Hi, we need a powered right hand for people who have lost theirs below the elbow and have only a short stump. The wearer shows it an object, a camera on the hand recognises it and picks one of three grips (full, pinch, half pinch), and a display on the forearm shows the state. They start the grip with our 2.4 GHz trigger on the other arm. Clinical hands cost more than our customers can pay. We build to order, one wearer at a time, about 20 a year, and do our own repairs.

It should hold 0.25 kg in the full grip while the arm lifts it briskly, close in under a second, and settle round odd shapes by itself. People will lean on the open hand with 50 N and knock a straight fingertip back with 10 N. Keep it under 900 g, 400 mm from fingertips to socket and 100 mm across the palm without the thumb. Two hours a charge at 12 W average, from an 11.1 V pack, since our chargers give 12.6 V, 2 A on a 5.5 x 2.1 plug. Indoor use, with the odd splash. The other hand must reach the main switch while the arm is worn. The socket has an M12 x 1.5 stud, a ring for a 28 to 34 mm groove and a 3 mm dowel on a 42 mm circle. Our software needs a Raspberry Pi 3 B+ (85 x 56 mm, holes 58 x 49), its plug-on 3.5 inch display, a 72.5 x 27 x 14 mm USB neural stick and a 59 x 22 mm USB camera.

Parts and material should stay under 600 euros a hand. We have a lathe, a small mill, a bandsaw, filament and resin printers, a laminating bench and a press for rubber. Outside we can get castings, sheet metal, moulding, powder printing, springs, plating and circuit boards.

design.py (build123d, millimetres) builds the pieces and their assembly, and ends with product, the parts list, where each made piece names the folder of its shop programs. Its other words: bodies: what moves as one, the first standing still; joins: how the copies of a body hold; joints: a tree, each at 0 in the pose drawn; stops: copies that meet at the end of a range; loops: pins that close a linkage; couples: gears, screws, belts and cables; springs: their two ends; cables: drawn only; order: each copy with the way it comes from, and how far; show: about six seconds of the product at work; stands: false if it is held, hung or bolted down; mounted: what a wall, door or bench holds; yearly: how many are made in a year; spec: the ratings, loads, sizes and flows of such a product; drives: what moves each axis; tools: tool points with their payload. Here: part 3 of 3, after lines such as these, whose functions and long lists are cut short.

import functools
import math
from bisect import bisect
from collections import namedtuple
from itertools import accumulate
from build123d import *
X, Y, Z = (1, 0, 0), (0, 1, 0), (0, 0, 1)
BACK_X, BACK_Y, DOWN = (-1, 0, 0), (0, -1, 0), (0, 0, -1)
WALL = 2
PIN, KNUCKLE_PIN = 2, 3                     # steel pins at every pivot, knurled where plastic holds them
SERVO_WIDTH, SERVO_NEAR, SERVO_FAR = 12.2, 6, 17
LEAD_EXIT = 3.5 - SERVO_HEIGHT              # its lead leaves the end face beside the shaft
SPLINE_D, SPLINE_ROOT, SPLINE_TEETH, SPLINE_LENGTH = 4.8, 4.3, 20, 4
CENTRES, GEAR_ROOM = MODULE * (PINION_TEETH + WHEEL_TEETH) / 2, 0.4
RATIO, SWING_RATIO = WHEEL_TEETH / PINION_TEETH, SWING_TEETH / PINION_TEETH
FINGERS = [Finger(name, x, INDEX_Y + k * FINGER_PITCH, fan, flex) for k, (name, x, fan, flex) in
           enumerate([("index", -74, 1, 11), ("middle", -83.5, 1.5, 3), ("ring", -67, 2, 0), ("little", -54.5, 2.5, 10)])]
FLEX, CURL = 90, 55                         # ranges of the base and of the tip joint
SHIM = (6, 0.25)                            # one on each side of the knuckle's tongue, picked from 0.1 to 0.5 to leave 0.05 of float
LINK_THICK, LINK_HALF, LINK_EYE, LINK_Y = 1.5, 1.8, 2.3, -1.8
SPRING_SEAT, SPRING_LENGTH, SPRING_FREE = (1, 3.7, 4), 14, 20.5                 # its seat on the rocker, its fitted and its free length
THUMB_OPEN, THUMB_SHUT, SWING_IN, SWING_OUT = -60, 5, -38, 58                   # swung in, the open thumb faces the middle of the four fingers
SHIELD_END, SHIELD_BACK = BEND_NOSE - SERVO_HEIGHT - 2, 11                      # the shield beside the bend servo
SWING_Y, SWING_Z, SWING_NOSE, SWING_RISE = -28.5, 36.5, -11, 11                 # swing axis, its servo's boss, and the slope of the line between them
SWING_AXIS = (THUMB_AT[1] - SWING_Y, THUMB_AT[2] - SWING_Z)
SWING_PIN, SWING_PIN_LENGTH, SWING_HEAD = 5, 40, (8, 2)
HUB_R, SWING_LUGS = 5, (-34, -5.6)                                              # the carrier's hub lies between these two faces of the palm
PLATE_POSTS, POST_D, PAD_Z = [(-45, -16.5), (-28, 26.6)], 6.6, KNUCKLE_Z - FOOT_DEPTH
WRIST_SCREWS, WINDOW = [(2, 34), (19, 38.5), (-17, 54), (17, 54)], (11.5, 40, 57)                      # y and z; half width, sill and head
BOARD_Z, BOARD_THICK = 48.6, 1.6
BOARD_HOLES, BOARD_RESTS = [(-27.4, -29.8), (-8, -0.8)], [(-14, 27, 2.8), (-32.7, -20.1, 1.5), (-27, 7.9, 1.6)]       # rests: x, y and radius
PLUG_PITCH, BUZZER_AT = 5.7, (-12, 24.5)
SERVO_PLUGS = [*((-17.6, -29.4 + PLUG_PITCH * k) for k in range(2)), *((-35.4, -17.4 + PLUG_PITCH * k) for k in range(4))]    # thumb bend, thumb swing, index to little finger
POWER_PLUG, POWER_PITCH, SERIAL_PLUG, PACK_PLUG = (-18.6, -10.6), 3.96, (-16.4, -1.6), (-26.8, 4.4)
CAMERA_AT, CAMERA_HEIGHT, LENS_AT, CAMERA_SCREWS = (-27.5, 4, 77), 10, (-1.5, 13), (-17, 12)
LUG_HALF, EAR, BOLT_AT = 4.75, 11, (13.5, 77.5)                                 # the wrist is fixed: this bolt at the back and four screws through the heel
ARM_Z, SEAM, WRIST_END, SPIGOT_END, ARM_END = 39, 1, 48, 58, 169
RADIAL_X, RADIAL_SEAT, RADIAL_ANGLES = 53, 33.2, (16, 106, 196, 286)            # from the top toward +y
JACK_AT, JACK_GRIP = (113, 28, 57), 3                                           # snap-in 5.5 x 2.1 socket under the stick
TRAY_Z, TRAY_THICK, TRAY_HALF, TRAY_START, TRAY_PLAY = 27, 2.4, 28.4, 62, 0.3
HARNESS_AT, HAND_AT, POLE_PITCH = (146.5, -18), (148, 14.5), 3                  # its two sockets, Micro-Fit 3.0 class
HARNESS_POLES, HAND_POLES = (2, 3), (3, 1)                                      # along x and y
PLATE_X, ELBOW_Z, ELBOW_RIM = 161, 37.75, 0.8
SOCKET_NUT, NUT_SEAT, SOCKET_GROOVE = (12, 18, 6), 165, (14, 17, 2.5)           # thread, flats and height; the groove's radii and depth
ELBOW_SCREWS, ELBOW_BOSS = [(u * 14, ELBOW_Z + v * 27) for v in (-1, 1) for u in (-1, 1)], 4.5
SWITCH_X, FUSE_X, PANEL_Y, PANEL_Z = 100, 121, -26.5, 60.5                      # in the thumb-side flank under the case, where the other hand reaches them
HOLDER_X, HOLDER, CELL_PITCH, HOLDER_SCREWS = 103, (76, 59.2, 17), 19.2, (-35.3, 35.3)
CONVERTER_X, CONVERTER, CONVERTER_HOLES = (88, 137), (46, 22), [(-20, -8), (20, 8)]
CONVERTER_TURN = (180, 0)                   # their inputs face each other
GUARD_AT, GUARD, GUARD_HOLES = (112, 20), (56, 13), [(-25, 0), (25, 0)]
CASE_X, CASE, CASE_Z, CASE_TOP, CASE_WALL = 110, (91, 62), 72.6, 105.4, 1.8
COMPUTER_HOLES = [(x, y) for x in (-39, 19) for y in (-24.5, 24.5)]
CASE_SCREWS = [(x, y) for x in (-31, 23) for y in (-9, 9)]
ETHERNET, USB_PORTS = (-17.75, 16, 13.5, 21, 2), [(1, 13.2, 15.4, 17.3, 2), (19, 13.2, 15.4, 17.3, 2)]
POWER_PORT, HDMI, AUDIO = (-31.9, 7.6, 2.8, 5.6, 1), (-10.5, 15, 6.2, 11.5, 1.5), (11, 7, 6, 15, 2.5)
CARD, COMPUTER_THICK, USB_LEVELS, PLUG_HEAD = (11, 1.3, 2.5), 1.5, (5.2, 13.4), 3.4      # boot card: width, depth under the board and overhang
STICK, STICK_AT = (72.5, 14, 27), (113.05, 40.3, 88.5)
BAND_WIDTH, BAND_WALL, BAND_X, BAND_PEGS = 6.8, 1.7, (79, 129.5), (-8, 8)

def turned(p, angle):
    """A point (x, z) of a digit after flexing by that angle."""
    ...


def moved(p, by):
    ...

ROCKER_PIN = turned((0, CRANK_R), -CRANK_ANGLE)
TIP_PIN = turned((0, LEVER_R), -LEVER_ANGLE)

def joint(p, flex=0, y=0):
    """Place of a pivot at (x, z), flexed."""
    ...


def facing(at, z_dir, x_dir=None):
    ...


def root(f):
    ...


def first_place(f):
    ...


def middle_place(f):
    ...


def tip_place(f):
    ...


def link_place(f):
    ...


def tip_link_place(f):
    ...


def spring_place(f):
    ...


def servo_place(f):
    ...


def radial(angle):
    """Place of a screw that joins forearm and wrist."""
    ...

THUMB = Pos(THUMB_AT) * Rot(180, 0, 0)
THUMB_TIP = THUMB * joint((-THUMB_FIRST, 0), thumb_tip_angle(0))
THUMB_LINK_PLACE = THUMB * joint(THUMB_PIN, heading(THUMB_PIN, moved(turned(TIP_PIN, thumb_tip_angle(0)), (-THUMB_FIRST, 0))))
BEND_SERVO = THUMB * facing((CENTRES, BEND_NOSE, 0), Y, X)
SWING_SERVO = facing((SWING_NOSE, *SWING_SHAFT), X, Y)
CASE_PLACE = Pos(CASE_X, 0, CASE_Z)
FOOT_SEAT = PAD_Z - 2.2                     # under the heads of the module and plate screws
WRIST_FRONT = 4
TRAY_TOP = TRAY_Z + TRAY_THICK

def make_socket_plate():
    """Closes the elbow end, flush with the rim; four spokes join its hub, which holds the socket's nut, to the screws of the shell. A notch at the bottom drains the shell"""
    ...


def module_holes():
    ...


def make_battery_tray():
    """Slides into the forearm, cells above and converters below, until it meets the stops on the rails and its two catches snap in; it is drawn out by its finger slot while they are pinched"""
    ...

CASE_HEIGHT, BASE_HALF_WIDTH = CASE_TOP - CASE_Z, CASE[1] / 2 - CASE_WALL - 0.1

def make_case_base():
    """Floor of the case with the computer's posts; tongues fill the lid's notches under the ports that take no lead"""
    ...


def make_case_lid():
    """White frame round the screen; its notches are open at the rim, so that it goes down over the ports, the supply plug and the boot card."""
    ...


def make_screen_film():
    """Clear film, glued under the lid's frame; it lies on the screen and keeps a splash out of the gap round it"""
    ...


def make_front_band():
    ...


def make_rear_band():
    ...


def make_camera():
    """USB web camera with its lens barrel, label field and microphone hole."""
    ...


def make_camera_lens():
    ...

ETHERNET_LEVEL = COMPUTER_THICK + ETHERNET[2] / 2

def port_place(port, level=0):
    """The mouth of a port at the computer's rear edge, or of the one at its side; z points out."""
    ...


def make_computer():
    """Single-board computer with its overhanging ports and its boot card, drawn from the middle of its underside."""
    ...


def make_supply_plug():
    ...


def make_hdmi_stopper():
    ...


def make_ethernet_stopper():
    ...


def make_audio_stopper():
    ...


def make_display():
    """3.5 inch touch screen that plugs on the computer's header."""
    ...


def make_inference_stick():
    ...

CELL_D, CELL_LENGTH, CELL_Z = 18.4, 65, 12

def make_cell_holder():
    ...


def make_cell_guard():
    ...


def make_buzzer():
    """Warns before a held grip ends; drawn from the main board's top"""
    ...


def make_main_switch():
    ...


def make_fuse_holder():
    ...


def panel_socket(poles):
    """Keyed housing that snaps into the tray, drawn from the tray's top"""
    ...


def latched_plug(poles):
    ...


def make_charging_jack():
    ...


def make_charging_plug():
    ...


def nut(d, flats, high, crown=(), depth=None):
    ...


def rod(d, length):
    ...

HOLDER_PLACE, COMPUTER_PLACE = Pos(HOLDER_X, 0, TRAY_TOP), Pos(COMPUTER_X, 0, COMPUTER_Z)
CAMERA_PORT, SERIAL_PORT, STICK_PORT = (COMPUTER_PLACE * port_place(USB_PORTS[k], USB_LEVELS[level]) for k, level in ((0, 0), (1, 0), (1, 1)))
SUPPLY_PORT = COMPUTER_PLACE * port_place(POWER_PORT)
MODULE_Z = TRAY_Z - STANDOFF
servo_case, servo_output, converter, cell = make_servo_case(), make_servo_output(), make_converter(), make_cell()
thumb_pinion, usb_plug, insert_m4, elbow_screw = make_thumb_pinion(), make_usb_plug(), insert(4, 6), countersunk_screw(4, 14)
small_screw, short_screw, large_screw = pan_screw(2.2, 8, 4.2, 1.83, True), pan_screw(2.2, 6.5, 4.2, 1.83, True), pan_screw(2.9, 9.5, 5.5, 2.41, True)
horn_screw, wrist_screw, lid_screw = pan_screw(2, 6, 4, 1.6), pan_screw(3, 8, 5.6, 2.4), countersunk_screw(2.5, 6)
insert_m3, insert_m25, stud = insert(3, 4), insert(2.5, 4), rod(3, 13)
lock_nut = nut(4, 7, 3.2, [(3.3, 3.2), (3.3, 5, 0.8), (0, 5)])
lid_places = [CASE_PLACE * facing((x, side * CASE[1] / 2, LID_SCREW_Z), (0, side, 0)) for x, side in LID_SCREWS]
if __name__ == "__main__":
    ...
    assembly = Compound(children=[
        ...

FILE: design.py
        *[Pos(x, y, BOARD_Z + BOARD_THICK) * short_screw for x, y in BOARD_HOLES],  # Board screw
        Pos(*BUZZER_AT, BOARD_Z + BOARD_THICK) * make_buzzer(),  # Buzzer-1
        *[facing((x, y, FOOT_SEAT), DOWN) * large_screw for x, y in PLATE_POSTS],  # Plate screw
        Pos(CAMERA_AT) * make_camera(),  # Camera-1
        Pos(CAMERA_AT) * Pos(*LENS_AT) * make_camera_lens(),  # Camera lens-1
        *[Pos(CAMERA_AT) * facing((6, y, -3.6), DOWN) * small_screw for y in CAMERA_SCREWS],  # Camera screw
        *[facing((WRIST_FRONT, y, z), X) * wrist_screw for y, z in WRIST_SCREWS],  # Wrist screw
        facing((BOLT_AT[0], 16, BOLT_AT[1]), Y) * rod(4, 32),  # Cross bolt-1
        *[facing((BOLT_AT[0], side * EAR, BOLT_AT[1]), (0, side, 0), Z) * lock_nut for side in (-1, 1)],  # Lock nut
        *[radial(angle) * small_screw for angle in RADIAL_ANGLES],  # Forearm screw
        Location() * make_battery_tray(),  # Battery tray-1
        Pos(*HARNESS_AT, TRAY_TOP) * panel_socket(HARNESS_POLES),  # Harness socket-1
        Pos(*HARNESS_AT, TRAY_TOP) * latched_plug(HARNESS_POLES),  # Harness plug-1
        Pos(*HAND_AT, TRAY_TOP) * panel_socket(HAND_POLES),  # Hand socket-1
        Pos(*HAND_AT, TRAY_TOP) * latched_plug(HAND_POLES),  # Hand plug-1
        Location() * make_socket_plate(),  # Socket plate-1
        facing((NUT_SEAT, 0, ARM_Z), BACK_X, Y) * nut(*SOCKET_NUT),  # Socket nut-1
        *[facing((PLATE_X, y, z), X) * insert_m4 for y, z in ELBOW_SCREWS],  # Insert M4
        *[facing((ARM_END, y, z), X) * elbow_screw for y, z in ELBOW_SCREWS],  # Elbow screw
        HOLDER_PLACE * make_cell_holder(),  # Cell holder-1
        *[HOLDER_PLACE * facing((u, 0, -TRAY_THICK), DOWN) * small_screw for u in HOLDER_SCREWS],  # Holder screw
        *[HOLDER_PLACE * facing((-way * CELL_LENGTH / 2, k * CELL_PITCH, CELL_Z), (way, 0, 0)) * cell for k, way in ((-1, 1), (0, -1), (1, 1))],  # Cell
        *[Pos(x, 0, MODULE_Z) * Rot(180, 0, turn) * converter for x, turn in zip(CONVERTER_X, CONVERTER_TURN)],  # Converter
        Pos(*GUARD_AT, MODULE_Z) * Rot(180, 0, 0) * make_cell_guard(),  # Cell protection board-1
        *[facing((x, y, MODULE_Z - 1.6), DOWN) * short_screw for x, y in module_holes()],  # Converter screw
        facing((SWITCH_X, PANEL_Y, PANEL_Z), BACK_Y, X) * make_main_switch(),  # Main switch-1
        facing((FUSE_X, PANEL_Y, PANEL_Z), BACK_Y) * make_fuse_holder(),  # Fuse holder-1
        facing(JACK_AT, Y) * make_charging_jack(),  # Charging jack-1
        facing(JACK_AT, Y) * make_charging_plug(),  # Charging plug-1
        CASE_PLACE * make_case_base(),  # Case base-1
        CASE_PLACE * make_case_lid(),  # Case lid-1
        CASE_PLACE * make_screen_film(),  # Screen film-1
        *[CASE_PLACE * Pos(x, y, WALL) * large_screw for x, y in CASE_SCREWS],  # Case screw
        *[place * Pos(0, 0, BASE_HALF_WIDTH - CASE[1] / 2) * insert_m25 for place in lid_places],  # Insert M2.5
        *[place * lid_screw for place in lid_places],  # Lid screw
        COMPUTER_PLACE * make_computer(),  # Computer-1
        *[COMPUTER_PLACE * Pos(x, y, COMPUTER_THICK) * short_screw for x, y in COMPUTER_HOLES],  # Computer screw
        SUPPLY_PORT * make_supply_plug(),  # Supply plug-1
        *[port * usb_plug for port in (CAMERA_PORT, STICK_PORT)],  # USB plug
        SERIAL_PORT * usb_plug,  # Serial plug-1
        COMPUTER_PLACE * port_place(USB_PORTS[0], USB_LEVELS[1]) * usb_plug,  # USB stopper-1
        COMPUTER_PLACE * port_place(ETHERNET, ETHERNET_LEVEL) * make_ethernet_stopper(),  # Ethernet stopper-1
        COMPUTER_PLACE * port_place(HDMI) * make_hdmi_stopper(),  # HDMI stopper-1
        COMPUTER_PLACE * port_place(AUDIO) * make_audio_stopper(),  # Audio stopper-1
        COMPUTER_PLACE * make_display(),  # Display-1
        Pos(BAND_X[0], *STICK_AT[1:]) * make_front_band(),  # Front band-1
        Pos(BAND_X[1], *STICK_AT[1:]) * make_rear_band(),  # Rear band-1
        Pos(STICK_AT) * make_inference_stick(),  # Inference stick-1
    ])


# ---------------------------------------------------------------- product
def spot(place, x=0, y=0, z=0):
    return [round(v, 3) for v in (place * Pos(x, y, z)).position]


def way(place, x=0, y=0, z=0):
    return [round(v, 5) for v in (place * Pos(x, y, z)).position - place.position]


def copies(name, *numbers):
    return [f"{name}-{n}" for n in numbers]


def put(what, direction=None, travel=25):
    step = {"put": [what] if isinstance(what, str) else what}
    return {**step, "from": list(direction), "travel": travel} if direction else step


def hinge(name, on, moves, place, axis=BACK_Y, **more):
    return {"name": name, "type": "hinge", "on": on, "moves": moves, "at": spot(place), "axis": way(place, *axis), **more}


def loop(a, b, place):
    return {"between": [a, b], "at": spot(place), "axis": way(place, *BACK_Y)}


def made(name, material, finish, **more):
    return {name: {"folder": name.lower().replace(" ", "_"), "material": material, "finish": finish, **more}}


def bought(name, finish, grams, **more):
    return {"bought": name, "finish": finish, "grams": grams, **more}


WHITE, BLUE, ALUMINIUM = "#f2f1ec plastic", "#0a7be0 plastic", "aluminium 5052-H32"
SERVO = "PDI-933MG metal-gear micro servo, 180 degrees, with potentiometer, 5 V, 0.9 A and 0.275 N m at stall"
CAMERA = "USB web camera, 5 V 0.15 A"
SERVO_STALL, SERVO_RATED, SERVO_SPEED, GEAR_YIELD = 0.275, 0.12, 500, 0.92     # such servos are sold by stall torque; the lasting torque is an estimate
# At the lasting torque a finger's pad pushes with 1.5 N and the thumb's with 2.7 N, at stall with 3.5 and 6.1 N. With a friction of 0.7 the full grip holds 3.7 N,
# the payload lifted at 0.5 g; the pinch, for small things, holds 2.1 N.
GEARED, SWING_GEARED = ({"rated": round(SERVO_RATED * ratio * GEAR_YIELD, 2), "peak": round(SERVO_STALL * ratio * GEAR_YIELD, 2), "speed": round(SERVO_SPEED / ratio)} for ratio in (RATIO, SWING_RATIO))
PIECES = {
    **{k: v for name in ("Palm frame", "Back plate", "Wrist block", "Finger base", "Finger middle segment", "Fingertip", "Thumb gear cover",
                         "Case base", "Case lid", "Front band", "Rear band") for k, v in made(name, "PETG", WHITE).items()},
    **{k: v for name in ("Forearm shell", "Battery tray", "Socket plate", "Finger first segment", "Thumb segment") for k, v in made(name, "PETG", BLUE).items()},
    **{k: v for name in ("Bevel pinion", "Bevel sector", "Rocker", "Thumb pinion", "Thumb sector", "Thumb carrier") for k, v in made(name, "PA12", WHITE).items()},
    **{k: v for name in ("Drive link", "Tip link", "Thumb link") for k, v in made(name, ALUMINIUM, "aluminium").items()},
    **made("Thumb strap", ALUMINIUM, "#12a5c8 anodised aluminium"),
    **made("Fingertip cap", "silicone", "#a9bce8 translucent silicone"),
    **made("Tip spring", "stainless steel 304", "stainless steel"),
    **made("Main board", "FR4", "green plastic"),
    "Servo case": bought(SERVO, "#3a3a42 plastic", 12),
    "Servo output": bought(SERVO, "brass", 1, threads=[{"male": False, "d": 2, "pitch": 0.4, "from": [0, 0, SPLINE_LENGTH], "to": [0, 0, SPLINE_LENGTH - 5.5]}]),
    "Camera": bought(CAMERA, "#eeeeee plastic", 22),
    "Camera lens": bought(CAMERA, "#08090f plastic", 1),
    "Computer": bought("Raspberry Pi 3 B+ single-board computer, 5 V 1.2 A", "green plastic", 45),
    "Display": bought("3.5 inch 480 x 320 touch display, 5 V 0.15 A", "#0b1030 plastic", 48),
    "Inference stick": bought("USB neural compute stick, 5 V 0.3 A", "#0b2596 anodised aluminium", 32),
    "Cell": bought("18650 lithium-ion cell, 3.7 V 2.6 Ah", "#3a8f5c plastic", 45),
    "Cell holder": bought("holder for three 18650 cells in series, with spring contacts and leads", "black plastic", 20),
    "Cell protection board": bought("lacquered 3S protection and balancing board with thermistor, 12.6 V 8 A", "green plastic", 5),
    "Converter": bought("lacquered step-down converter module, 12 V to 5 V 6 A", "#1c4fa0 plastic", 12),
    "Main switch": {"bought": "SWITCH rocker"},
    "Fuse holder": bought("snap-in panel fuse holder with 5 x 20 fuse, 5 A", "black plastic", 5),
    "Charging jack": bought("snap-in DC panel socket 5.5 x 2.1, 3 A", "black plastic", 2),
    "Charging plug": bought("DC plug 5.5 x 2.1 on the charging lead, 12.6 V 2 A", "black plastic", 4),
    "Harness socket": bought("Micro-Fit 3.0 panel housing, 6 poles, 8 A", "black plastic", 1.4),
    "Harness plug": bought("Micro-Fit 3.0 latched plug, 6 poles, 8 A", "black plastic", 1.1),
    "Hand socket": bought("Micro-Fit 3.0 panel housing, 3 poles, 8 A", "black plastic", 0.8),
    "Hand plug": bought("Micro-Fit 3.0 latched plug, 3 poles, 8 A", "black plastic", 0.7),
    "Supply plug": bought("slim angled micro-USB plug, 5 V 2.5 A", "black plastic", 0.6),
    "USB plug": bought("slim angled USB-A plug", "#f0efe8 plastic", 1.8),
    "Serial plug": bought("slim angled USB-A plug with a 3.3 V serial bridge", "#f0efe8 plastic", 1.8),
    "USB stopper": bought("silicone dust plug for USB-A", "black rubber", 1),
    "Ethernet stopper": bought("silicone dust plug for RJ45", "black rubber", 2.2),
    "HDMI stopper": bought("silicone dust plug for HDMI", "black rubber", 1),
    "Audio stopper": bought("silicone dust plug for a 3.5 mm audio jack", "black rubber", 0.3),
    "Screen film": bought("clear polyester film 80 x 54 x 0.08", "#eef3f6 translucent plastic", 0.5),
    "Buzzer": bought("buzzer 12 x 9.5 with its own oscillator, 5 V 0.03 A, soldered and glued to the main board", "black plastic", 2),
    "Swing pin": bought(f"headed pin ISO 2341 A {SWING_PIN} x {SWING_PIN_LENGTH}, stainless", "stainless steel", 6.9),
    "Knuckle pin": bought(f"knurled stainless hinge pin {KNUCKLE_PIN} x 20", "stainless steel", 1.1),
    "Thumb pin": bought(f"knurled stainless hinge pin {KNUCKLE_PIN} x 18", "stainless steel", 1),
    "Knuckle shim": bought(f"shim washer DIN 988 {KNUCKLE_PIN} x {SHIM[0]} x {SHIM[1]}, stainless", "stainless steel", 0.04),
    **{name: bought(f"knurled stainless hinge pin {PIN} x {length}", "stainless steel", round(length / 40, 2))
       for name, length in (("Lever pin", 8), ("Link pin", 10), ("Rocker pin", 10), ("Tip pin", 14), ("Thumb tip pin", 18), ("Middle pin", 19))},
    **{name: {"bought": size} for size, names in {
        "ISO10642 M2x5": ["Key screw"], "INSERT M2x3": ["Insert M2"], "ISO10642 M4x14": ["Elbow screw"], "INSERT M4x6": ["Insert M4"], "ISO4035 M12x1.5": ["Socket nut"],
        "TAPPING 2.2x8": ["Servo screw", "Camera screw", "Forearm screw", "Holder screw"], "TAPPING 2.2x6.5": ["Converter screw", "Computer screw", "Board screw"],
        "TAPPING 2.9x9.5": ["Module screw", "Plate screw", "Case screw"], "ISO7045 M2x6": ["Horn screw"], "ISO7045 M3x8": ["Wrist screw"],
        "ISO10642 M2.5x6": ["Lid screw"], "INSERT M3x4": ["Insert M3"], "INSERT M2.5x4": ["Insert M2.5"], "ROD M3x13": ["Thumb stud"], "ROD M4x32": ["Cross bolt"],
        "DIN1587 M3": ["Dome nut"], "ISO10511 M4": ["Lock nut"]}.items() for name in names},
}

bodies, joins, joints, stops, loops, couples, springs, drives, order = {"palm": ["Palm frame-1"]}, [], [], [], [], [], [], [], []
for n, f in enumerate(FINGERS, 1):
    a, c, pair = f.name, lambda name: f"{name}-{n}", lambda name: copies(name, 2 * n - 1, 2 * n)
    outboard, inboard = way(root(f), *BACK_Y), way(root(f), *Y)
    bodies |= {f"{a} first": [c("Finger first segment"), c("Bevel sector"), c("Knuckle pin"), c("Middle pin"), c("Insert M2"), c("Key screw")],
               f"{a} pinion": [c("Servo output"), c("Bevel pinion"), c("Horn screw")],
               f"{a} drive link": [c("Drive link")],
               f"{a} rocker": [c("Rocker"), c("Rocker pin")],
               f"{a} second": [c("Finger middle segment"), c("Tip pin"), c("Tip spring")],
               f"{a} tip link": [c("Tip link")],
               f"{a} tip": [c("Fingertip"), c("Fingertip cap"), c("Lever pin")]}
    joins += [[c(p), c(q), "press"] for p, q in (("Knuckle pin", "Finger first segment"), ("Knuckle pin", "Bevel sector"), ("Insert M2", "Bevel sector"), ("Bevel pinion", "Servo output"),
                                                 ("Link pin", "Finger base"), ("Middle pin", "Finger first segment"), ("Rocker pin", "Rocker"),
                                                 ("Tip pin", "Finger middle segment"), ("Lever pin", "Fingertip"))]
    joins.append([c("Fingertip cap"), c("Fingertip"), "snap"])
    aside = {"thumb swing": SWING_OUT, "thumb bend": THUMB_OPEN} if n == 1 else {}
    joints += [hinge(f"{a} base", "palm", f"{a} first", root(f), range=[-f.flex, FLEX - f.flex], after=aside),
               hinge(f"{a} servo", "palm", f"{a} pinion", servo_place(f), DOWN),
               hinge(f"{a} drive link", "palm", f"{a} drive link", link_place(f)),
               hinge(f"{a} rocker", f"{a} first", f"{a} rocker", middle_place(f)),
               hinge(f"{a} give", f"{a} rocker", f"{a} second", middle_place(f)),
               hinge(f"{a} tip link", f"{a} rocker", f"{a} tip link", tip_link_place(f)),
               hinge(f"{a} tip", f"{a} second", f"{a} tip", tip_place(f), range=[0, CURL], after={**aside, f"{a} base": 50})]      # a tip curls while its middle segment is held back; straight, that lies on its shoulders
    stops += [{"joint": f"{a} tip", "at": at, "between": [c("Fingertip"), c("Finger middle segment")]} for at in (0, CURL)]
    stops.append({"joint": f"{a} base", "at": -f.flex, "between": [c("Finger first segment"), c("Finger base")]})
    loops += [loop(f"{a} drive link", f"{a} rocker", middle_place(f) * joint(ROCKER_PIN, y=LINK_Y)), loop(f"{a} tip link", f"{a} tip", tip_place(f) * joint(TIP_PIN))]
    couples.append({"follows": f"{a} servo", "drive": f"{a} base", "ratio": RATIO, "between": [c("Bevel pinion"), c("Bevel sector")]})
    springs.append({"copy": c("Tip spring"), "from": [f"{a} rocker", spot(spring_place(f))], "to": [f"{a} second", spot(spring_place(f), z=SPRING_LENGTH)]})
    drives.append({"joint": f"{a} base", "by": [c("Servo case"), c("Servo output")], **GEARED})
    forward, rearward = way(middle_place(f), *BACK_X), way(middle_place(f), *X)
    order += [
        {"group": f"{a} linkage", "steps": [put(c("Rocker")), *(put(c(name), way(middle_place(f), *Z)) for name in ("Drive link", "Tip link")), put(c("Rocker pin"), outboard)]},
        {"group": f"{a} tip", "steps": [put(c("Fingertip")), put(c("Fingertip cap"), forward)]},
        {"group": f"{a} outer segments", "steps": [put(c("Finger middle segment")), put(c("Tip spring"), rearward), put(f"@{a} linkage", rearward, 55), put(f"@{a} tip", forward),
                                                   put([c("Lever pin"), c("Tip pin")], outboard)]},
        {"group": f"{a} sector", "steps": [put(c("Bevel sector")), put(c("Insert M2"), inboard)]},
        {"group": f"{a} finger", "steps": [put(c("Finger first segment")), put(f"@{a} sector", way(first_place(f), *X), 40), put(c("Key screw"), inboard),
                                           put(f"@{a} outer segments", way(first_place(f) * joint((0, 0), -4), *BACK_X), 65), put(c("Middle pin"), outboard)]},
        {"group": f"{a} servo", "steps": [put([c("Servo case"), c("Servo output")]), put(c("Bevel pinion"), way(servo_place(f), *Z)), put(c("Horn screw"), way(servo_place(f), *Z))]},
        {"group": f"{a} module", "steps": [put(c("Finger base")), put(f"@{a} servo", inboard), put(pair("Servo screw"), way(root(f), *X), 30),
                                           put(f"@{a} finger", way(root(f), *BACK_X), 40), {"put": pair("Knuckle shim"), "path": [way(root(f), -8.6), way(root(f), 0, 0, -30)]},
                                           put([c("Knuckle pin"), c("Link pin")], outboard)]}]

bodies |= {"thumb carrier": ["Thumb carrier-1", "Servo case-5", *copies("Servo screw", 9, 10), "Lever pin-6", "Thumb gear cover-1", "Thumb strap-1",
                             *copies("Insert M3", 1, 2), *copies("Thumb stud", 1, 2), *copies("Dome nut", 1, 2)],
           "swing pinion": ["Servo output-6", "Thumb pinion-2", "Horn screw-6"],
           "thumb pinion": ["Servo output-5", "Thumb pinion-1", "Horn screw-5"],
           "thumb first": ["Thumb segment-1", "Thumb sector-1", "Insert M2-5", "Key screw-5", "Thumb pin-1", "Thumb tip pin-1"],
           "thumb link": ["Thumb link-1"],
           "thumb tip": ["Fingertip-5", "Fingertip cap-5", "Lever pin-5"]}
joints += [hinge("thumb swing", "palm", "thumb carrier", Pos(sum(SWING_LUGS) / 2, SWING_Y, SWING_Z), BACK_X, range=[SWING_IN, SWING_OUT], after={"thumb bend": -15}),
           hinge("swing servo", "palm", "swing pinion", SWING_SERVO, DOWN),
           hinge("thumb bend", "thumb carrier", "thumb first", THUMB, range=[THUMB_OPEN, THUMB_SHUT]),
           hinge("thumb servo", "thumb carrier", "thumb pinion", BEND_SERVO, DOWN),
           hinge("thumb link", "thumb carrier", "thumb link", THUMB_LINK_PLACE),
           hinge("thumb tip", "thumb first", "thumb tip", THUMB_TIP)]
stops += [*({"joint": "thumb swing", "at": at, "between": ["Thumb carrier-1", "Palm frame-1"]} for at in (SWING_IN, SWING_OUT)),
          {"joint": "thumb bend", "at": THUMB_OPEN, "between": ["Thumb segment-1", "Thumb carrier-1"]}]
loops.append(loop("thumb link", "thumb tip", THUMB_TIP * joint(TIP_PIN)))
couples += [{"follows": "thumb servo", "drive": "thumb bend", "ratio": -RATIO, "between": ["Thumb pinion-1", "Thumb sector-1"]},
            {"follows": "swing servo", "drive": "thumb swing", "ratio": -round(SWING_RATIO, 4), "between": ["Thumb pinion-2", "Thumb carrier-1"]}]
drives += [{"joint": "thumb bend", "by": ["Servo case-5", "Servo output-5"], **GEARED}, {"joint": "thumb swing", "by": ["Servo case-6", "Servo output-6"], **SWING_GEARED}]

joins += [[p, q, "press"] for p, q in [
    ("Thumb pin-1", "Thumb segment-1"), ("Thumb pin-1", "Thumb sector-1"), ("Insert M2-5", "Thumb sector-1"), ("Thumb tip pin-1", "Thumb segment-1"), ("Thumb pinion-1", "Servo output-5"),
    ("Lever pin-6", "Thumb carrier-1"), ("Lever pin-5", "Fingertip-5"), ("Display-1", "Computer-1"), ("Charging plug-1", "Charging jack-1"),
    ("Thumb pinion-2", "Servo output-6"), ("Harness plug-1", "Harness socket-1"), ("Hand plug-1", "Hand socket-1"),
    *((c, "Computer-1") for c in ("Supply plug-1", "Serial plug-1", *copies("USB plug", 1, 2), "USB stopper-1", "Ethernet stopper-1", "HDMI stopper-1", "Audio stopper-1")),
    *((c, "Forearm shell-1") for c in copies("Insert M4", 1, 2, 3, 4)),
    *zip(copies("Insert M3", *range(1, 7)), ["Thumb carrier-1"] * 2 + ["Palm frame-1"] * 4), *((c, "Case base-1") for c in copies("Insert M2.5", 1, 2, 3, 4))]]
joins += [["Fingertip cap-5", "Fingertip-5", "snap"], ["Screen film-1", "Case lid-1", "glue"], ["Buzzer-1", "Main board-1", "glue"], ["Front band-1", "Case lid-1", "glue"], ["Rear band-1", "Case lid-1", "glue"],
          ["Inference stick-1", "Rear band-1", "snap"], ["Socket nut-1", "Socket plate-1", "glue"],
          *([c, "Forearm shell-1", "snap"] for c in ("Main switch-1", "Fuse holder-1", "Charging jack-1", "Battery tray-1")),
          ["Harness socket-1", "Battery tray-1", "snap"], ["Hand socket-1", "Battery tray-1", "snap"],
          *([c, "Cell holder-1", "snap"] for c in copies("Cell", 1, 2, 3))]
order += [
    {"group": "thumb tip", "steps": [put("Fingertip-5"), put("Fingertip cap-5", way(THUMB_TIP, *BACK_X)), put("Thumb link-1", X), put("Lever pin-5", Y)]},
    {"group": "thumb sector", "steps": [put("Thumb sector-1"), put("Insert M2-5", BACK_Y)]},
    {"group": "thumb digit", "steps": [put("Thumb segment-1"), put("@thumb sector", X, 30), put("Key screw-5", BACK_Y), put("@thumb tip", BACK_X, 50), put("Thumb tip pin-1", Y)]},
    {"group": "thumb", "steps": [put("Thumb carrier-1"), put(copies("Insert M3", 1, 2), BACK_Y), put("@thumb digit", BACK_X, 30), put(["Thumb pin-1", "Lever pin-6"], Y, 30),
                                 put(["Servo case-5", "Servo output-5"], Y, 40), put(copies("Servo screw", 9, 10), Y, 30), put("Thumb pinion-1", BACK_Y), put("Horn screw-5", BACK_Y),
                                 put(copies("Thumb stud", 1, 2), BACK_Y), put("Thumb gear cover-1", BACK_Y), put("Thumb strap-1", BACK_Y), put(copies("Dome nut", 1, 2), BACK_Y)]},
    {"group": "back", "steps": [put("Back plate-1"), put(["Camera-1", "Camera lens-1"], Z), put(copies("Camera screw", 1, 2), DOWN)]},
    {"group": "tray", "steps": [put("Battery tray-1"), put("Cell holder-1", Z), put(copies("Holder screw", 1, 2), DOWN),
                                put([*copies("Converter", 1, 2), "Cell protection board-1"], DOWN), put(copies("Converter screw", *range(1, 7)), DOWN),
                                put(copies("Cell", 1, 2, 3), Z), put(["Harness socket-1", "Hand socket-1"], Z)]},
    {"group": "elbow", "steps": [put("Socket plate-1"), put("Socket nut-1", BACK_X)]},
    {"group": "board", "steps": [put("Main board-1"), put("Buzzer-1", Z)]},
    {"group": "lid", "steps": [put("Case lid-1"), put(["Front band-1", "Rear band-1"], Y), put("Screen film-1", DOWN, 40)]},
    {"group": "case floor", "steps": [put("Case base-1"), put(copies("Insert M2.5", 1, 2), BACK_Y), put(copies("Insert M2.5", 3, 4), Y)]},
    {"group": "forearm", "steps": [put("Forearm shell-1"), put(copies("Insert M4", 1, 2, 3, 4), X), put("Charging jack-1", Y), put(["Main switch-1", "Fuse holder-1"], BACK_Y, 35)]},
    put("Palm frame-1"), put(copies("Insert M3", 3, 4, 5, 6), X), put(["Servo case-6", "Servo output-6"], Z, 40), put(copies("Servo screw", 11, 12), X, 40),
    put("Thumb pinion-2", X), put("Horn screw-6", X),
    *(step for n, f in enumerate(FINGERS, 1) for step in (put(f"@{f.name} module", Z, 60), put(copies("Module screw", 2 * n - 1, 2 * n), DOWN))),
    put("@board", Z), put(copies("Board screw", 1, 2), Z),
    {"put": ["@thumb"], "path": [[0, -3, 0], [0, -12, -12], [0, -40, -40]]}, put("Swing pin-1", X, 45),
    put("Wrist block-1", X), put(copies("Wrist screw", 1, 2, 3, 4), X, 70), put("@back", Z, 50), put(copies("Plate screw", 1, 2), DOWN),
    put("Cross bolt-1", Y, 35), put("Lock nut-1", BACK_Y), put("Lock nut-2", Y),
    put("@forearm", X), *(put(f"Forearm screw-{n}", way(radial(angle), *Z)) for n, angle in enumerate(RADIAL_ANGLES, 1)),
    put("@case floor", Z), put(copies("Case screw", 1, 2, 3, 4), Z), put("Computer-1", Z), put(copies("Computer screw", 1, 2, 3, 4), Z), put("Supply plug-1", BACK_Y), put("Display-1", Z),
    put("@lid", Z, 40), put(copies("Lid screw", 1, 2), BACK_Y), put(copies("Lid screw", 3, 4), Y), put("Inference stick-1", X, 80),
    put(["Serial plug-1", *copies("USB plug", 1, 2), "USB stopper-1", "Ethernet stopper-1"], X), put(["HDMI stopper-1", "Audio stopper-1"], BACK_Y), put("@tray", X, 115), {"put": ["Harness plug-1", "Hand plug-1"], "path": [[0, 0, 7], [40, 0, 7]]},
    put("@elbow", X), put(copies("Elbow screw", 1, 2, 3, 4), X), put("Charging plug-1", Y)]


def cable(d, finish, *points):
    """A lead through points (x, y, z), on the palm unless a body is named first; a second triple gives its direction there."""
    rows = [p if isinstance(p[0], str) else ("palm", *p) if isinstance(p[0], tuple) else ("palm", p) for p in points]
    spots = [Vector(r[1]) for r in rows]
    legs = [(b - a).normalized() for a, b in zip(spots, spots[1:])]
    ways = [legs[0], *((a + b).normalized() for a, b in zip(legs, legs[1:])), legs[-1]]
    return {"d": d, "finish": finish, "through": [[r[0], list(r[1]), [round(v, 3) for v in (Vector(r[2]).normalized() if len(r) > 2 else w)]] for r, w in zip(rows, ways)]}


def on_board(plug, dx=0):
    return (plug[0] + dx, plug[1], BOARD_Z + BOARD_THICK), DOWN


def servo_lead(body, servo, spread, plug, *between):
    """Ground, 5 V and signal side by side, from the servo's end face beside its shaft to their three pins."""
    start, out = Vector(spot(servo, -SERVO_NEAR, 0, LEAD_EXIT)), tuple(way(servo, -1))
    beside = lambda p, k: tuple(round(v, 2) for v in Vector(p) + Vector(spread) * (k * CORE))
    return [cable(CORE, finish, (body, beside(start, k), out), *((*row[:-2], beside(row[-2], k), row[-1]) for row in between), on_board(plug, 2 * k))
            for k, finish in ((-1, "#5a3620 rubber"), (0, RED), (1, "#e07a1c rubber"))]


def pole(at, row, column, z):
    """Where a wire enters one of the tray's plugs from above, or one of its sockets from below."""
    return at[0] + row * POLE_PITCH / 2, at[1] + column * POLE_PITCH, z


def into_plug(at, row, column=0):
    return (pole(at, row, column, TRAY_TOP + 17), DOWN), (pole(at, row, column, TRAY_TOP + 14), DOWN)


def from_socket(at, row, column=0):
    return pole(at, row, column, TRAY_TOP - 10), DOWN


# Rails: the pack (three 18650 cells, 11.1 V, 4 A at most) reaches the protection board by two 0.75 mm2 wires and two balancing taps. From there it goes by
#   0.5 mm2 wires through the harness plug to the 5 A fuse and the main switch, and back to both converters; the switch cuts the drives, and the fingers can then be opened by hand.
#   Servo rail, Converter-1, 5 V 6 A, trimmed 0.2 V up for fuses and shunts: 0.75 mm2 wires by the hand plug to the main board's J7. Six servos, 0.9 A each at stall, each with its
#   own driver and potentiometer, hang on J1 to J6 by three-core leads with keyed PH plugs. Each has a resettable 1.1 A fuse, which opens on a short in lead or servo, and a shunt; the controller
#   reads each digit's current, halts it on contact and backs it off to its lasting torque, 0.4 A; the thumb's bend servo first squeezes with twice that, 0.8 A, while the arm lifts.
#   The fingers start halfway through the thumb's swing. After 100 s of a grip, or at 55 C on the thermistor behind the finger servos, the display
#   asks the wearer to set the load down and the buzzer sounds, and the servos rest before 120 s. The board's 3.3 V, 0.1 A feed controller and radio.
#   Pack gauge: the hand plug's third wire brings the switched pack voltage to J9 and a divider; its return is the servo rail's. The display shows the charge and warns at 10.2 V;
#   at 9.6 V, well above the protection board's cut, no new grip is formed and the computer shuts down.
#   Computer rail, Converter-2, 5 V, 1.8 A of its 6: two wires by the harness plug to the supply plug. The computer feeds display (header), camera and inference stick
#   (white USB leads) and talks to J8 over a flat three-core serial lead. Charging: black lead, plug and jack, 12.6 V 2 A, through the fuse to the protection board.
#   The harness goes in with the forearm, and the hand's leads are drawn through it as it goes on; supply, serial and camera leads come up through the collar before the case is fitted.
#   With its two plugs pulled the tray comes right out. The plugs on the main board and on the stick aren't drawn, nor the charger
CORE, LIGHT, MAIN, HEAVY = 1, 1.2, 1.6, 1.8
RED, BLACK, YELLOW, CORD = "red rubber", "black rubber", "yellow rubber", "#f0efe8 rubber"
HANK_PLACE, HANK_TURN = Pos(127, 95, 1.5) * Rot(0, 0, -24), [(0, -3), (-14, -8.5), (-23, 0), (-14, 8.5), (0, 3), (20, 9), (35, 9), (43, 0), (35, -9), (20, -8)]
HANK = [tuple(spot(HANK_PLACE, x * size, y * size, 2.6 * (k + i / len(HANK_TURN))))                 # the slack of the stick's extension lead
        for k, size in enumerate((1.2, 1.1, 1)) for i, (x, y) in enumerate(HANK_TURN)] + [tuple(spot(HANK_PLACE, *p)) for p in ((0, -3, 7.8), (-14, -8, 8), (-23, 0.5, 9), (-14, 9, 10), (2, 1, 11))]
HANK_TIE = [(tuple(spot(HANK_PLACE, 1 + k / 4, *moved(turned((7.4, 0), 90 * k), (0, 5.6)))), tuple(way(HANK_PLACE, 0, *turned((0, 1), 90 * k)))) for k in range(6)]
UNDER_TRAY, OVER_CELLS, GUARD_END, JACK_END = MODULE_Z - 5.6, 53, GUARD_AT[0] + GUARD[0] / 2, JACK_AT[1] - 13
BETWEEN = sum(CONVERTER_X) / 2              # Converter-1's two input wires cross to their poles between the converters
cables = [
    *servo_lead("palm", servo_place(FINGERS[0]), X, SERVO_PLUGS[2], ((-35.2, -22.5, 70.6), Y), ((*SERVO_PLUGS[2], 65), DOWN)),
    *servo_lead("palm", servo_place(FINGERS[1]), (0.6, 0.8, 0), SERVO_PLUGS[3], ((-40, -8.6, 70.8), (0.8, -0.55, 0)), ((*SERVO_PLUGS[3], 65), DOWN)),
    *servo_lead("palm", servo_place(FINGERS[2]), X, SERVO_PLUGS[4], ((-29.5, 12, 70.2), (-0.4, -1, 0)), ((-35, -1, 67.6), (-0.2, -1, -0.3)), ((*SERVO_PLUGS[4], 61), DOWN)),
    *servo_lead("palm", servo_place(FINGERS[3]), (1, -0.4, 0), SERVO_PLUGS[5], ((-15.5, 34.5, 70), BACK_Y), ((-19, 14, 66), (-0.4, -1, -0.1)),
                ((-31, 3, 64), (-0.8, -0.6, -0.1)), ((*SERVO_PLUGS[5], 58), DOWN)),
    *servo_lead("palm", SWING_SERVO, X, SERVO_PLUGS[1], ((SWING_NOSE + LEAD_EXIT, -21.3, 43.2), Z), ((SWING_NOSE + LEAD_EXIT, -21.3, 51), Z), ((-34.5, -21.2, 59), (0.7, 0, 0.7)),
                ((-28.5, -21.3, 63), (1, -0.1, 0.4)), ((-21.5, -24, 63.2), (0.9, -0.3, -0.4)), ((*SERVO_PLUGS[1], 58), DOWN)),
    *servo_lead("thumb carrier", BEND_SERVO, Y, SERVO_PLUGS[0], ("thumb carrier", (-31.6, -18.5, 16.6), (0, -0.5, 1)), ("thumb carrier", (-28, -23, 20.2), (1, -0.4, 0)),
                ("thumb carrier", (-20, -25, 20), X), ("thumb carrier", (-6, -25, 20.2), X), ("thumb carrier", (-1, -29, 23.6), (0.1, -1, 0.4)),
                ((-1, -45, 46), Z), ((-6, -37, 57.4), (-0.15, 1, 0.2)), ((-12.5, -29.4, 62.6), BACK_X), ((*SERVO_PLUGS[0], 57.6), DOWN)),
    # servo rail: from the main board to the hand plug, and from its socket to Converter-1
    cable(HEAVY, RED, ((POWER_PLUG[0] - POWER_PITCH / 2, POWER_PLUG[1], BOARD_Z + BOARD_THICK), Z), ((POWER_PLUG[0] - POWER_PITCH / 2, POWER_PLUG[1], 63), Z), ((-15.3, -7.4, 69.2), (0.86, 0.52, 0)),
          ((-10.2, -4.2, 63), DOWN), ((-10.2, -4.2, 58.8), DOWN), ((-4.6, -4.2, 53.2), X), ((10, -4.2, OVER_CELLS), X), ((62, 11.5, OVER_CELLS), X), ((122, 11.5, OVER_CELLS), X),
          ((138.5, HAND_AT[1], OVER_CELLS), X), *into_plug(HAND_AT, -2)),
    cable(HEAVY, BLACK, ((POWER_PLUG[0] + POWER_PITCH / 2, POWER_PLUG[1], BOARD_Z + BOARD_THICK), Z), ((POWER_PLUG[0] + POWER_PITCH / 2, POWER_PLUG[1], 66.8), Z), ((-11.5, -8.4, 72.4), (0.92, 0.39, 0)),
          ((-6.4, -6.2, 66.8), DOWN), ((-10.2, -6.4, 57.8), (0, 0, -1)), ((-4.6, -6.4, 52.2), X), ((10, -6.4, OVER_CELLS), X), ((62, 9.5, OVER_CELLS), X), ((122, 9.5, OVER_CELLS), X),
          ((141, 12.4, OVER_CELLS + 1), (1, 0.2, 0)), *into_plug(HAND_AT, 0)),
    *(cable(HEAVY, finish, from_socket(HAND_AT, row), ((142.1 + row * 1.5, y + 1.8, 13.2), (-1, -0.3, 0)), ((126, y, 12.6), BACK_X), ((80, y, UNDER_TRAY), BACK_X), ((x, 4, UNDER_TRAY), BACK_Y))
      for finish, row, y, x in ((RED, -2, 12, 68), (BLACK, 0, 10.2, 71.5))),
    # the switched pack voltage: from Converter-2's input by the hand plug to the main board
    cable(LIGHT, YELLOW, from_socket(HAND_AT, 2), ((150.5, 10.5, 16.3), BACK_Y), ((150.2, -4.5, 17.4), BACK_Y), ((146, -8.8, 18), BACK_X), ((126, -8.2, 18), BACK_X), ((CONVERTER_X[1] - 15.5, -4, 18), Y)),
    cable(LIGHT, YELLOW, (on_board(PACK_PLUG, -1)[0], Z), ((PACK_PLUG[0] - 1, PACK_PLUG[1], 57.5), Z), ((-23.4, 3, 61.8), (1, -0.3, 0)), ((-11, 0.8, 59), (1, 0, -0.7)), ((-3.6, 0.8, 53.8), X), ((10, 0.8, 53.8), X),
          ((62, 13.4, OVER_CELLS), X), ((122, 13.4, OVER_CELLS), X), ((143, HAND_AT[1] + 1, OVER_CELLS + 3.4), X), *into_plug(HAND_AT, 2)),
    # computer: supply, serial lead, camera and inference stick
    *(cable(LIGHT, finish, ((77.3 + d, -30.6, 81.4), DOWN), ((77.3 + d, -26.6, 77.4), Y), ((84 + d, -15 - d, 77.4), (1, 1, 0)), ((94 + d, -4 - d, 77.2), (1, 0.6, -0.2)), ((99.5, -2.8 - d, 71.5), DOWN),
            ((107, -2.2 - d, 65), X), ((130, -2.2 - d, 64), (1, 0, -0.2)), ((143.5 - d, -9 - d / 2, 55), (0.5, -0.7, -0.6)), *into_plug(HARNESS_AT, row, 1))
      for finish, row, d in ((RED, 1, -0.7), (BLACK, -1, 0.7))),
    *(cable(LIGHT, finish, from_socket(HARNESS_AT, row, 1), ((148.4 + row * 1.3, -11.2, 15.3), (0.5, 0.9, 0)), ((153.6 + row * 1.3, -4, 15.2), (0.4, 1, 0))) for finish, row in ((RED, 1), (BLACK, -1))),
    cable(LIGHT, "grey rubber", ((*SERIAL_PLUG, BOARD_Z + BOARD_THICK), Z), ((*SERIAL_PLUG, 58.2), Z), ((-12.6, -1.6, 62), X), ((-8.8, -1.6, 58.2), DOWN), ((-4.6, -1.6, 53.8), X), ((6, -1.6, 53.8), X),
          ((40, -1, 61), X), ((72, -1, 64), (1, 0, 0.2)), ((88, 3, 68.6), (1, 0.2, 0.4)), ((97, 3.6, 74), (1, 0, 0.7)), ((107, 4, 77.2), X), ((126, 4.4, 76.6), X), ((140, 7, 75.8), (1, 0.6, 0)),
          ((151, 19, 77), (1, 0.1, 0.2)), (tuple(spot(SERIAL_PORT, 0, -3.5, 2.4)), Z)),
    cable(3, CORD, ((-17.2, 6, 80.5), (0.6, 1, 0)), ((-12.5, 22, 79), (0.2, 1, -0.1)), ((-1, 38.5, 75), (1, 0.1, -0.4)), ((14, 34, 62), (1, -0.3, -0.6)), ((28, 31.6, 54.8), X),
          ((33, 31.6, 54.6), X), ((47, 23, 54.6), (1, -0.7, 0)), ((68, 8, 58), (1, -0.4, 0.2)), ((86, 1, 63), (1, -0.1, 0.6)), ((97.5, 0.8, 73), (1, 0, 1)), ((109, 0.8, 78), X), ((128, 1, 77), (1, 0, -0.12)),
          ((146.8, 1, 74.2), X), (tuple(spot(CAMERA_PORT, 0, -3.5, 1.7)), Z)),
    cable(2.4, CORD, ((STICK_AT[0] + STICK[0] / 2, STICK_AT[1], 84), X), ((158, 42, 74), DOWN), (156, 54, 25), (151, 73, 3), *HANK,
          (153, 73, 13), (159, 54, 30), (162, 42, 66), ((159, 35, 85), (-0.1, -0.2, 1)), (tuple(spot(STICK_PORT, 6.8, 0, 2.8)), (-0.3, -1, 0))),
    cable(LIGHT, CORD, *HANK_TIE),
    # pack to protection board, and from there through harness plug, fuse and switch to the converters
    *(cable(d, finish, ((HOLDER_X + HOLDER[0] / 2, y, top), X), ((x, y, 29), DOWN), ((GUARD_END, y, end), BACK_X))
      for d, top, x, end, finishes in ((HEAVY, 38, 149.4, MODULE_Z - 1.2, (RED, BLACK)), (LIGHT, 34.5, 146.2, MODULE_Z + 0.6, (YELLOW, "blue rubber"))) for finish, y in zip(finishes, (19.7, 21.7))),
    cable(MAIN, RED, from_socket(HARNESS_AT, -1), ((139.6, -16.2, 14.2), (-1, 0.4, 0)), ((133.5, -7, 14.8), Y), ((133.5, 10.5, 15.2), Y), ((133.5, 15.7, MODULE_Z - 1.6), Z)),
    cable(MAIN, RED, ((FUSE_X + 5, -11, PANEL_Z), X), ((139, -17, 56), (1, -0.3, -0.4)), *into_plug(HARNESS_AT, -1)),
    cable(MAIN, RED, ((FUSE_X - 2.5, -6.5, PANEL_Z), BACK_X), ((SWITCH_X + 3.9, -11.5, PANEL_Z), BACK_X)),
    cable(MAIN, RED, ((SWITCH_X - 2.5, -12, PANEL_Z - 2.4), DOWN), ((SWITCH_X + 3, -13.5, 52.6), (1, -0.3, 0)), ((138.6, -21, 52.6), X), *into_plug(HARNESS_AT, -1, -1)),
    cable(MAIN, RED, from_socket(HARNESS_AT, -1, -1), ((139.6, -20.4, 14.4), (-1, 0.15, 0)), ((127, -14, 16), (-1, 0.6, 0)), ((CONVERTER_X[1] - 17, -4, UNDER_TRAY), Y)),
    cable(MAIN, RED, ((CONVERTER_X[1] - 20, -4, 19), BACK_Y), ((BETWEEN + 2.25, -9, 14.5), (-0.5, 0, -1)), ((BETWEEN, -4, 10), Y), ((BETWEEN, 4, 10), Y),
          ((BETWEEN - 4.5, 8.8, 11.7), (-1, 0, 0.38)), ((CONVERTER_X[0] + 15.5, 4, 13.4), BACK_Y)),
    cable(MAIN, BLACK, ((CONVERTER_X[0] + 15.5, -4, 19), BACK_Y), ((BETWEEN - 4.5, -9, 16.8), (1, 0, -0.5)), ((BETWEEN, -4, 14.6), Y), ((BETWEEN, 9.3, 15.4), Y), ((BETWEEN, 14.4, MODULE_Z - 1.6), Z)),
    cable(MAIN, BLACK, ((CONVERTER_X[1] - 17, 4, 14.2), Y), ((CONVERTER_X[1] - 17, 11, 15.4), (0, 1, 0.2)), ((CONVERTER_X[1] - 17, 15, MODULE_Z - 1.6), Z)),
    # charging
    cable(MAIN, RED, ((JACK_AT[0], JACK_END, JACK_AT[2] + 0.9), BACK_Y), ((FUSE_X, -0.5, 58.6), (0, -1, 0.2)), ((FUSE_X, -4.5, 59.6), (0, -1, 0.2))),
    cable(MAIN, BLACK, ((JACK_AT[0], JACK_END, JACK_AT[2] - 0.9), BACK_Y), ((118, 2, 54.5), (0.8, -0.6, -0.1)), ((140, -13, 52.6), (1, -0.7, 0)), *into_plug(HARNESS_AT, 1)),
    cable(MAIN, BLACK, from_socket(HARNESS_AT, 1), ((142, -18, 13), BACK_X), ((130, -7, 14.8), Y), ((130, 9.3, 15.2), Y), ((130, 14.4, MODULE_Z - 1.6), Z)),
    cable(4, BLACK, ((JACK_AT[0], JACK_AT[1] + 18, JACK_AT[2]), Y), ((116, 66, 38), (0.15, 0.5, -1)), ((122, 90, 6), (0.4, 1, -0.4))),
]


def grip(index, others, bend, swing, seconds=0.8):
    return {"move": {**{f"{f.name} base": (others if k else index) - f.flex for k, f in enumerate(FINGERS)}, "thumb bend": bend, "thumb swing": swing}, "seconds": seconds}


PAYLOAD, PAD = 0.25, (-22, 0, -5.5)
product = {
    "name": "Camera-guided robotic prosthetic hand with forearm display",
    "yearly": 20,
    "pieces": PIECES, "bodies": bodies, "joins": joins, "joints": joints, "stops": stops, "loops": loops, "couples": couples, "springs": springs,
    "drives": drives, "cables": cables, "order": order,
    # the payload hangs on the four fingertips, or half of it on the thumb
    "tools": [{"on": f"Fingertip-{n}", "at": spot(place, *PAD), "payload_kg": PAYLOAD / share}
              for n, (place, share) in enumerate([*((tip_place(f), 4) for f in FINGERS), (THUMB_TIP, 2)], 1)],
    "show": [grip(0, 0, THUMB_OPEN, SWING_OUT), grip(0, 0, THUMB_OPEN, -12, 0.6), grip(52.5, 0, -50, -12), grip(0, 0, THUMB_OPEN, SWING_IN), grip(40, 40, -55, SWING_IN),
             grip(0, 0, THUMB_OPEN, SWING_OUT), grip(80, 80, -15, SWING_OUT), grip(5, 5, 0, 0, 1)],
    "stands": False, "mounted": ["Socket plate-1"],         # the socket with its stud is made for each wearer and left out
    "spec": {"grams": 773, "size": [360, None, None], "volts": 11.1, "watts": 12, "run_hours": 2,
             "mates": [["Socket nut-1", "M12x1.5"]],
             "loads": [{"on": "Palm frame-1", "newtons": 50, "way": DOWN, "at": [-48, 0, 30]},          # leaning on the hand and on the thumb's shield, and a knock on a straight finger; estimates
                       {"on": "Thumb carrier-1", "newtons": 50, "way": Z, "at": spot(THUMB, CENTRES + 5, SWING_AXIS[0], SHIELD_BACK - 0.2)},
                       {"on": "Fingertip-3", "newtons": 10, "way": Z, "at": spot(tip_place(FINGERS[2]), *PAD)}]},
}
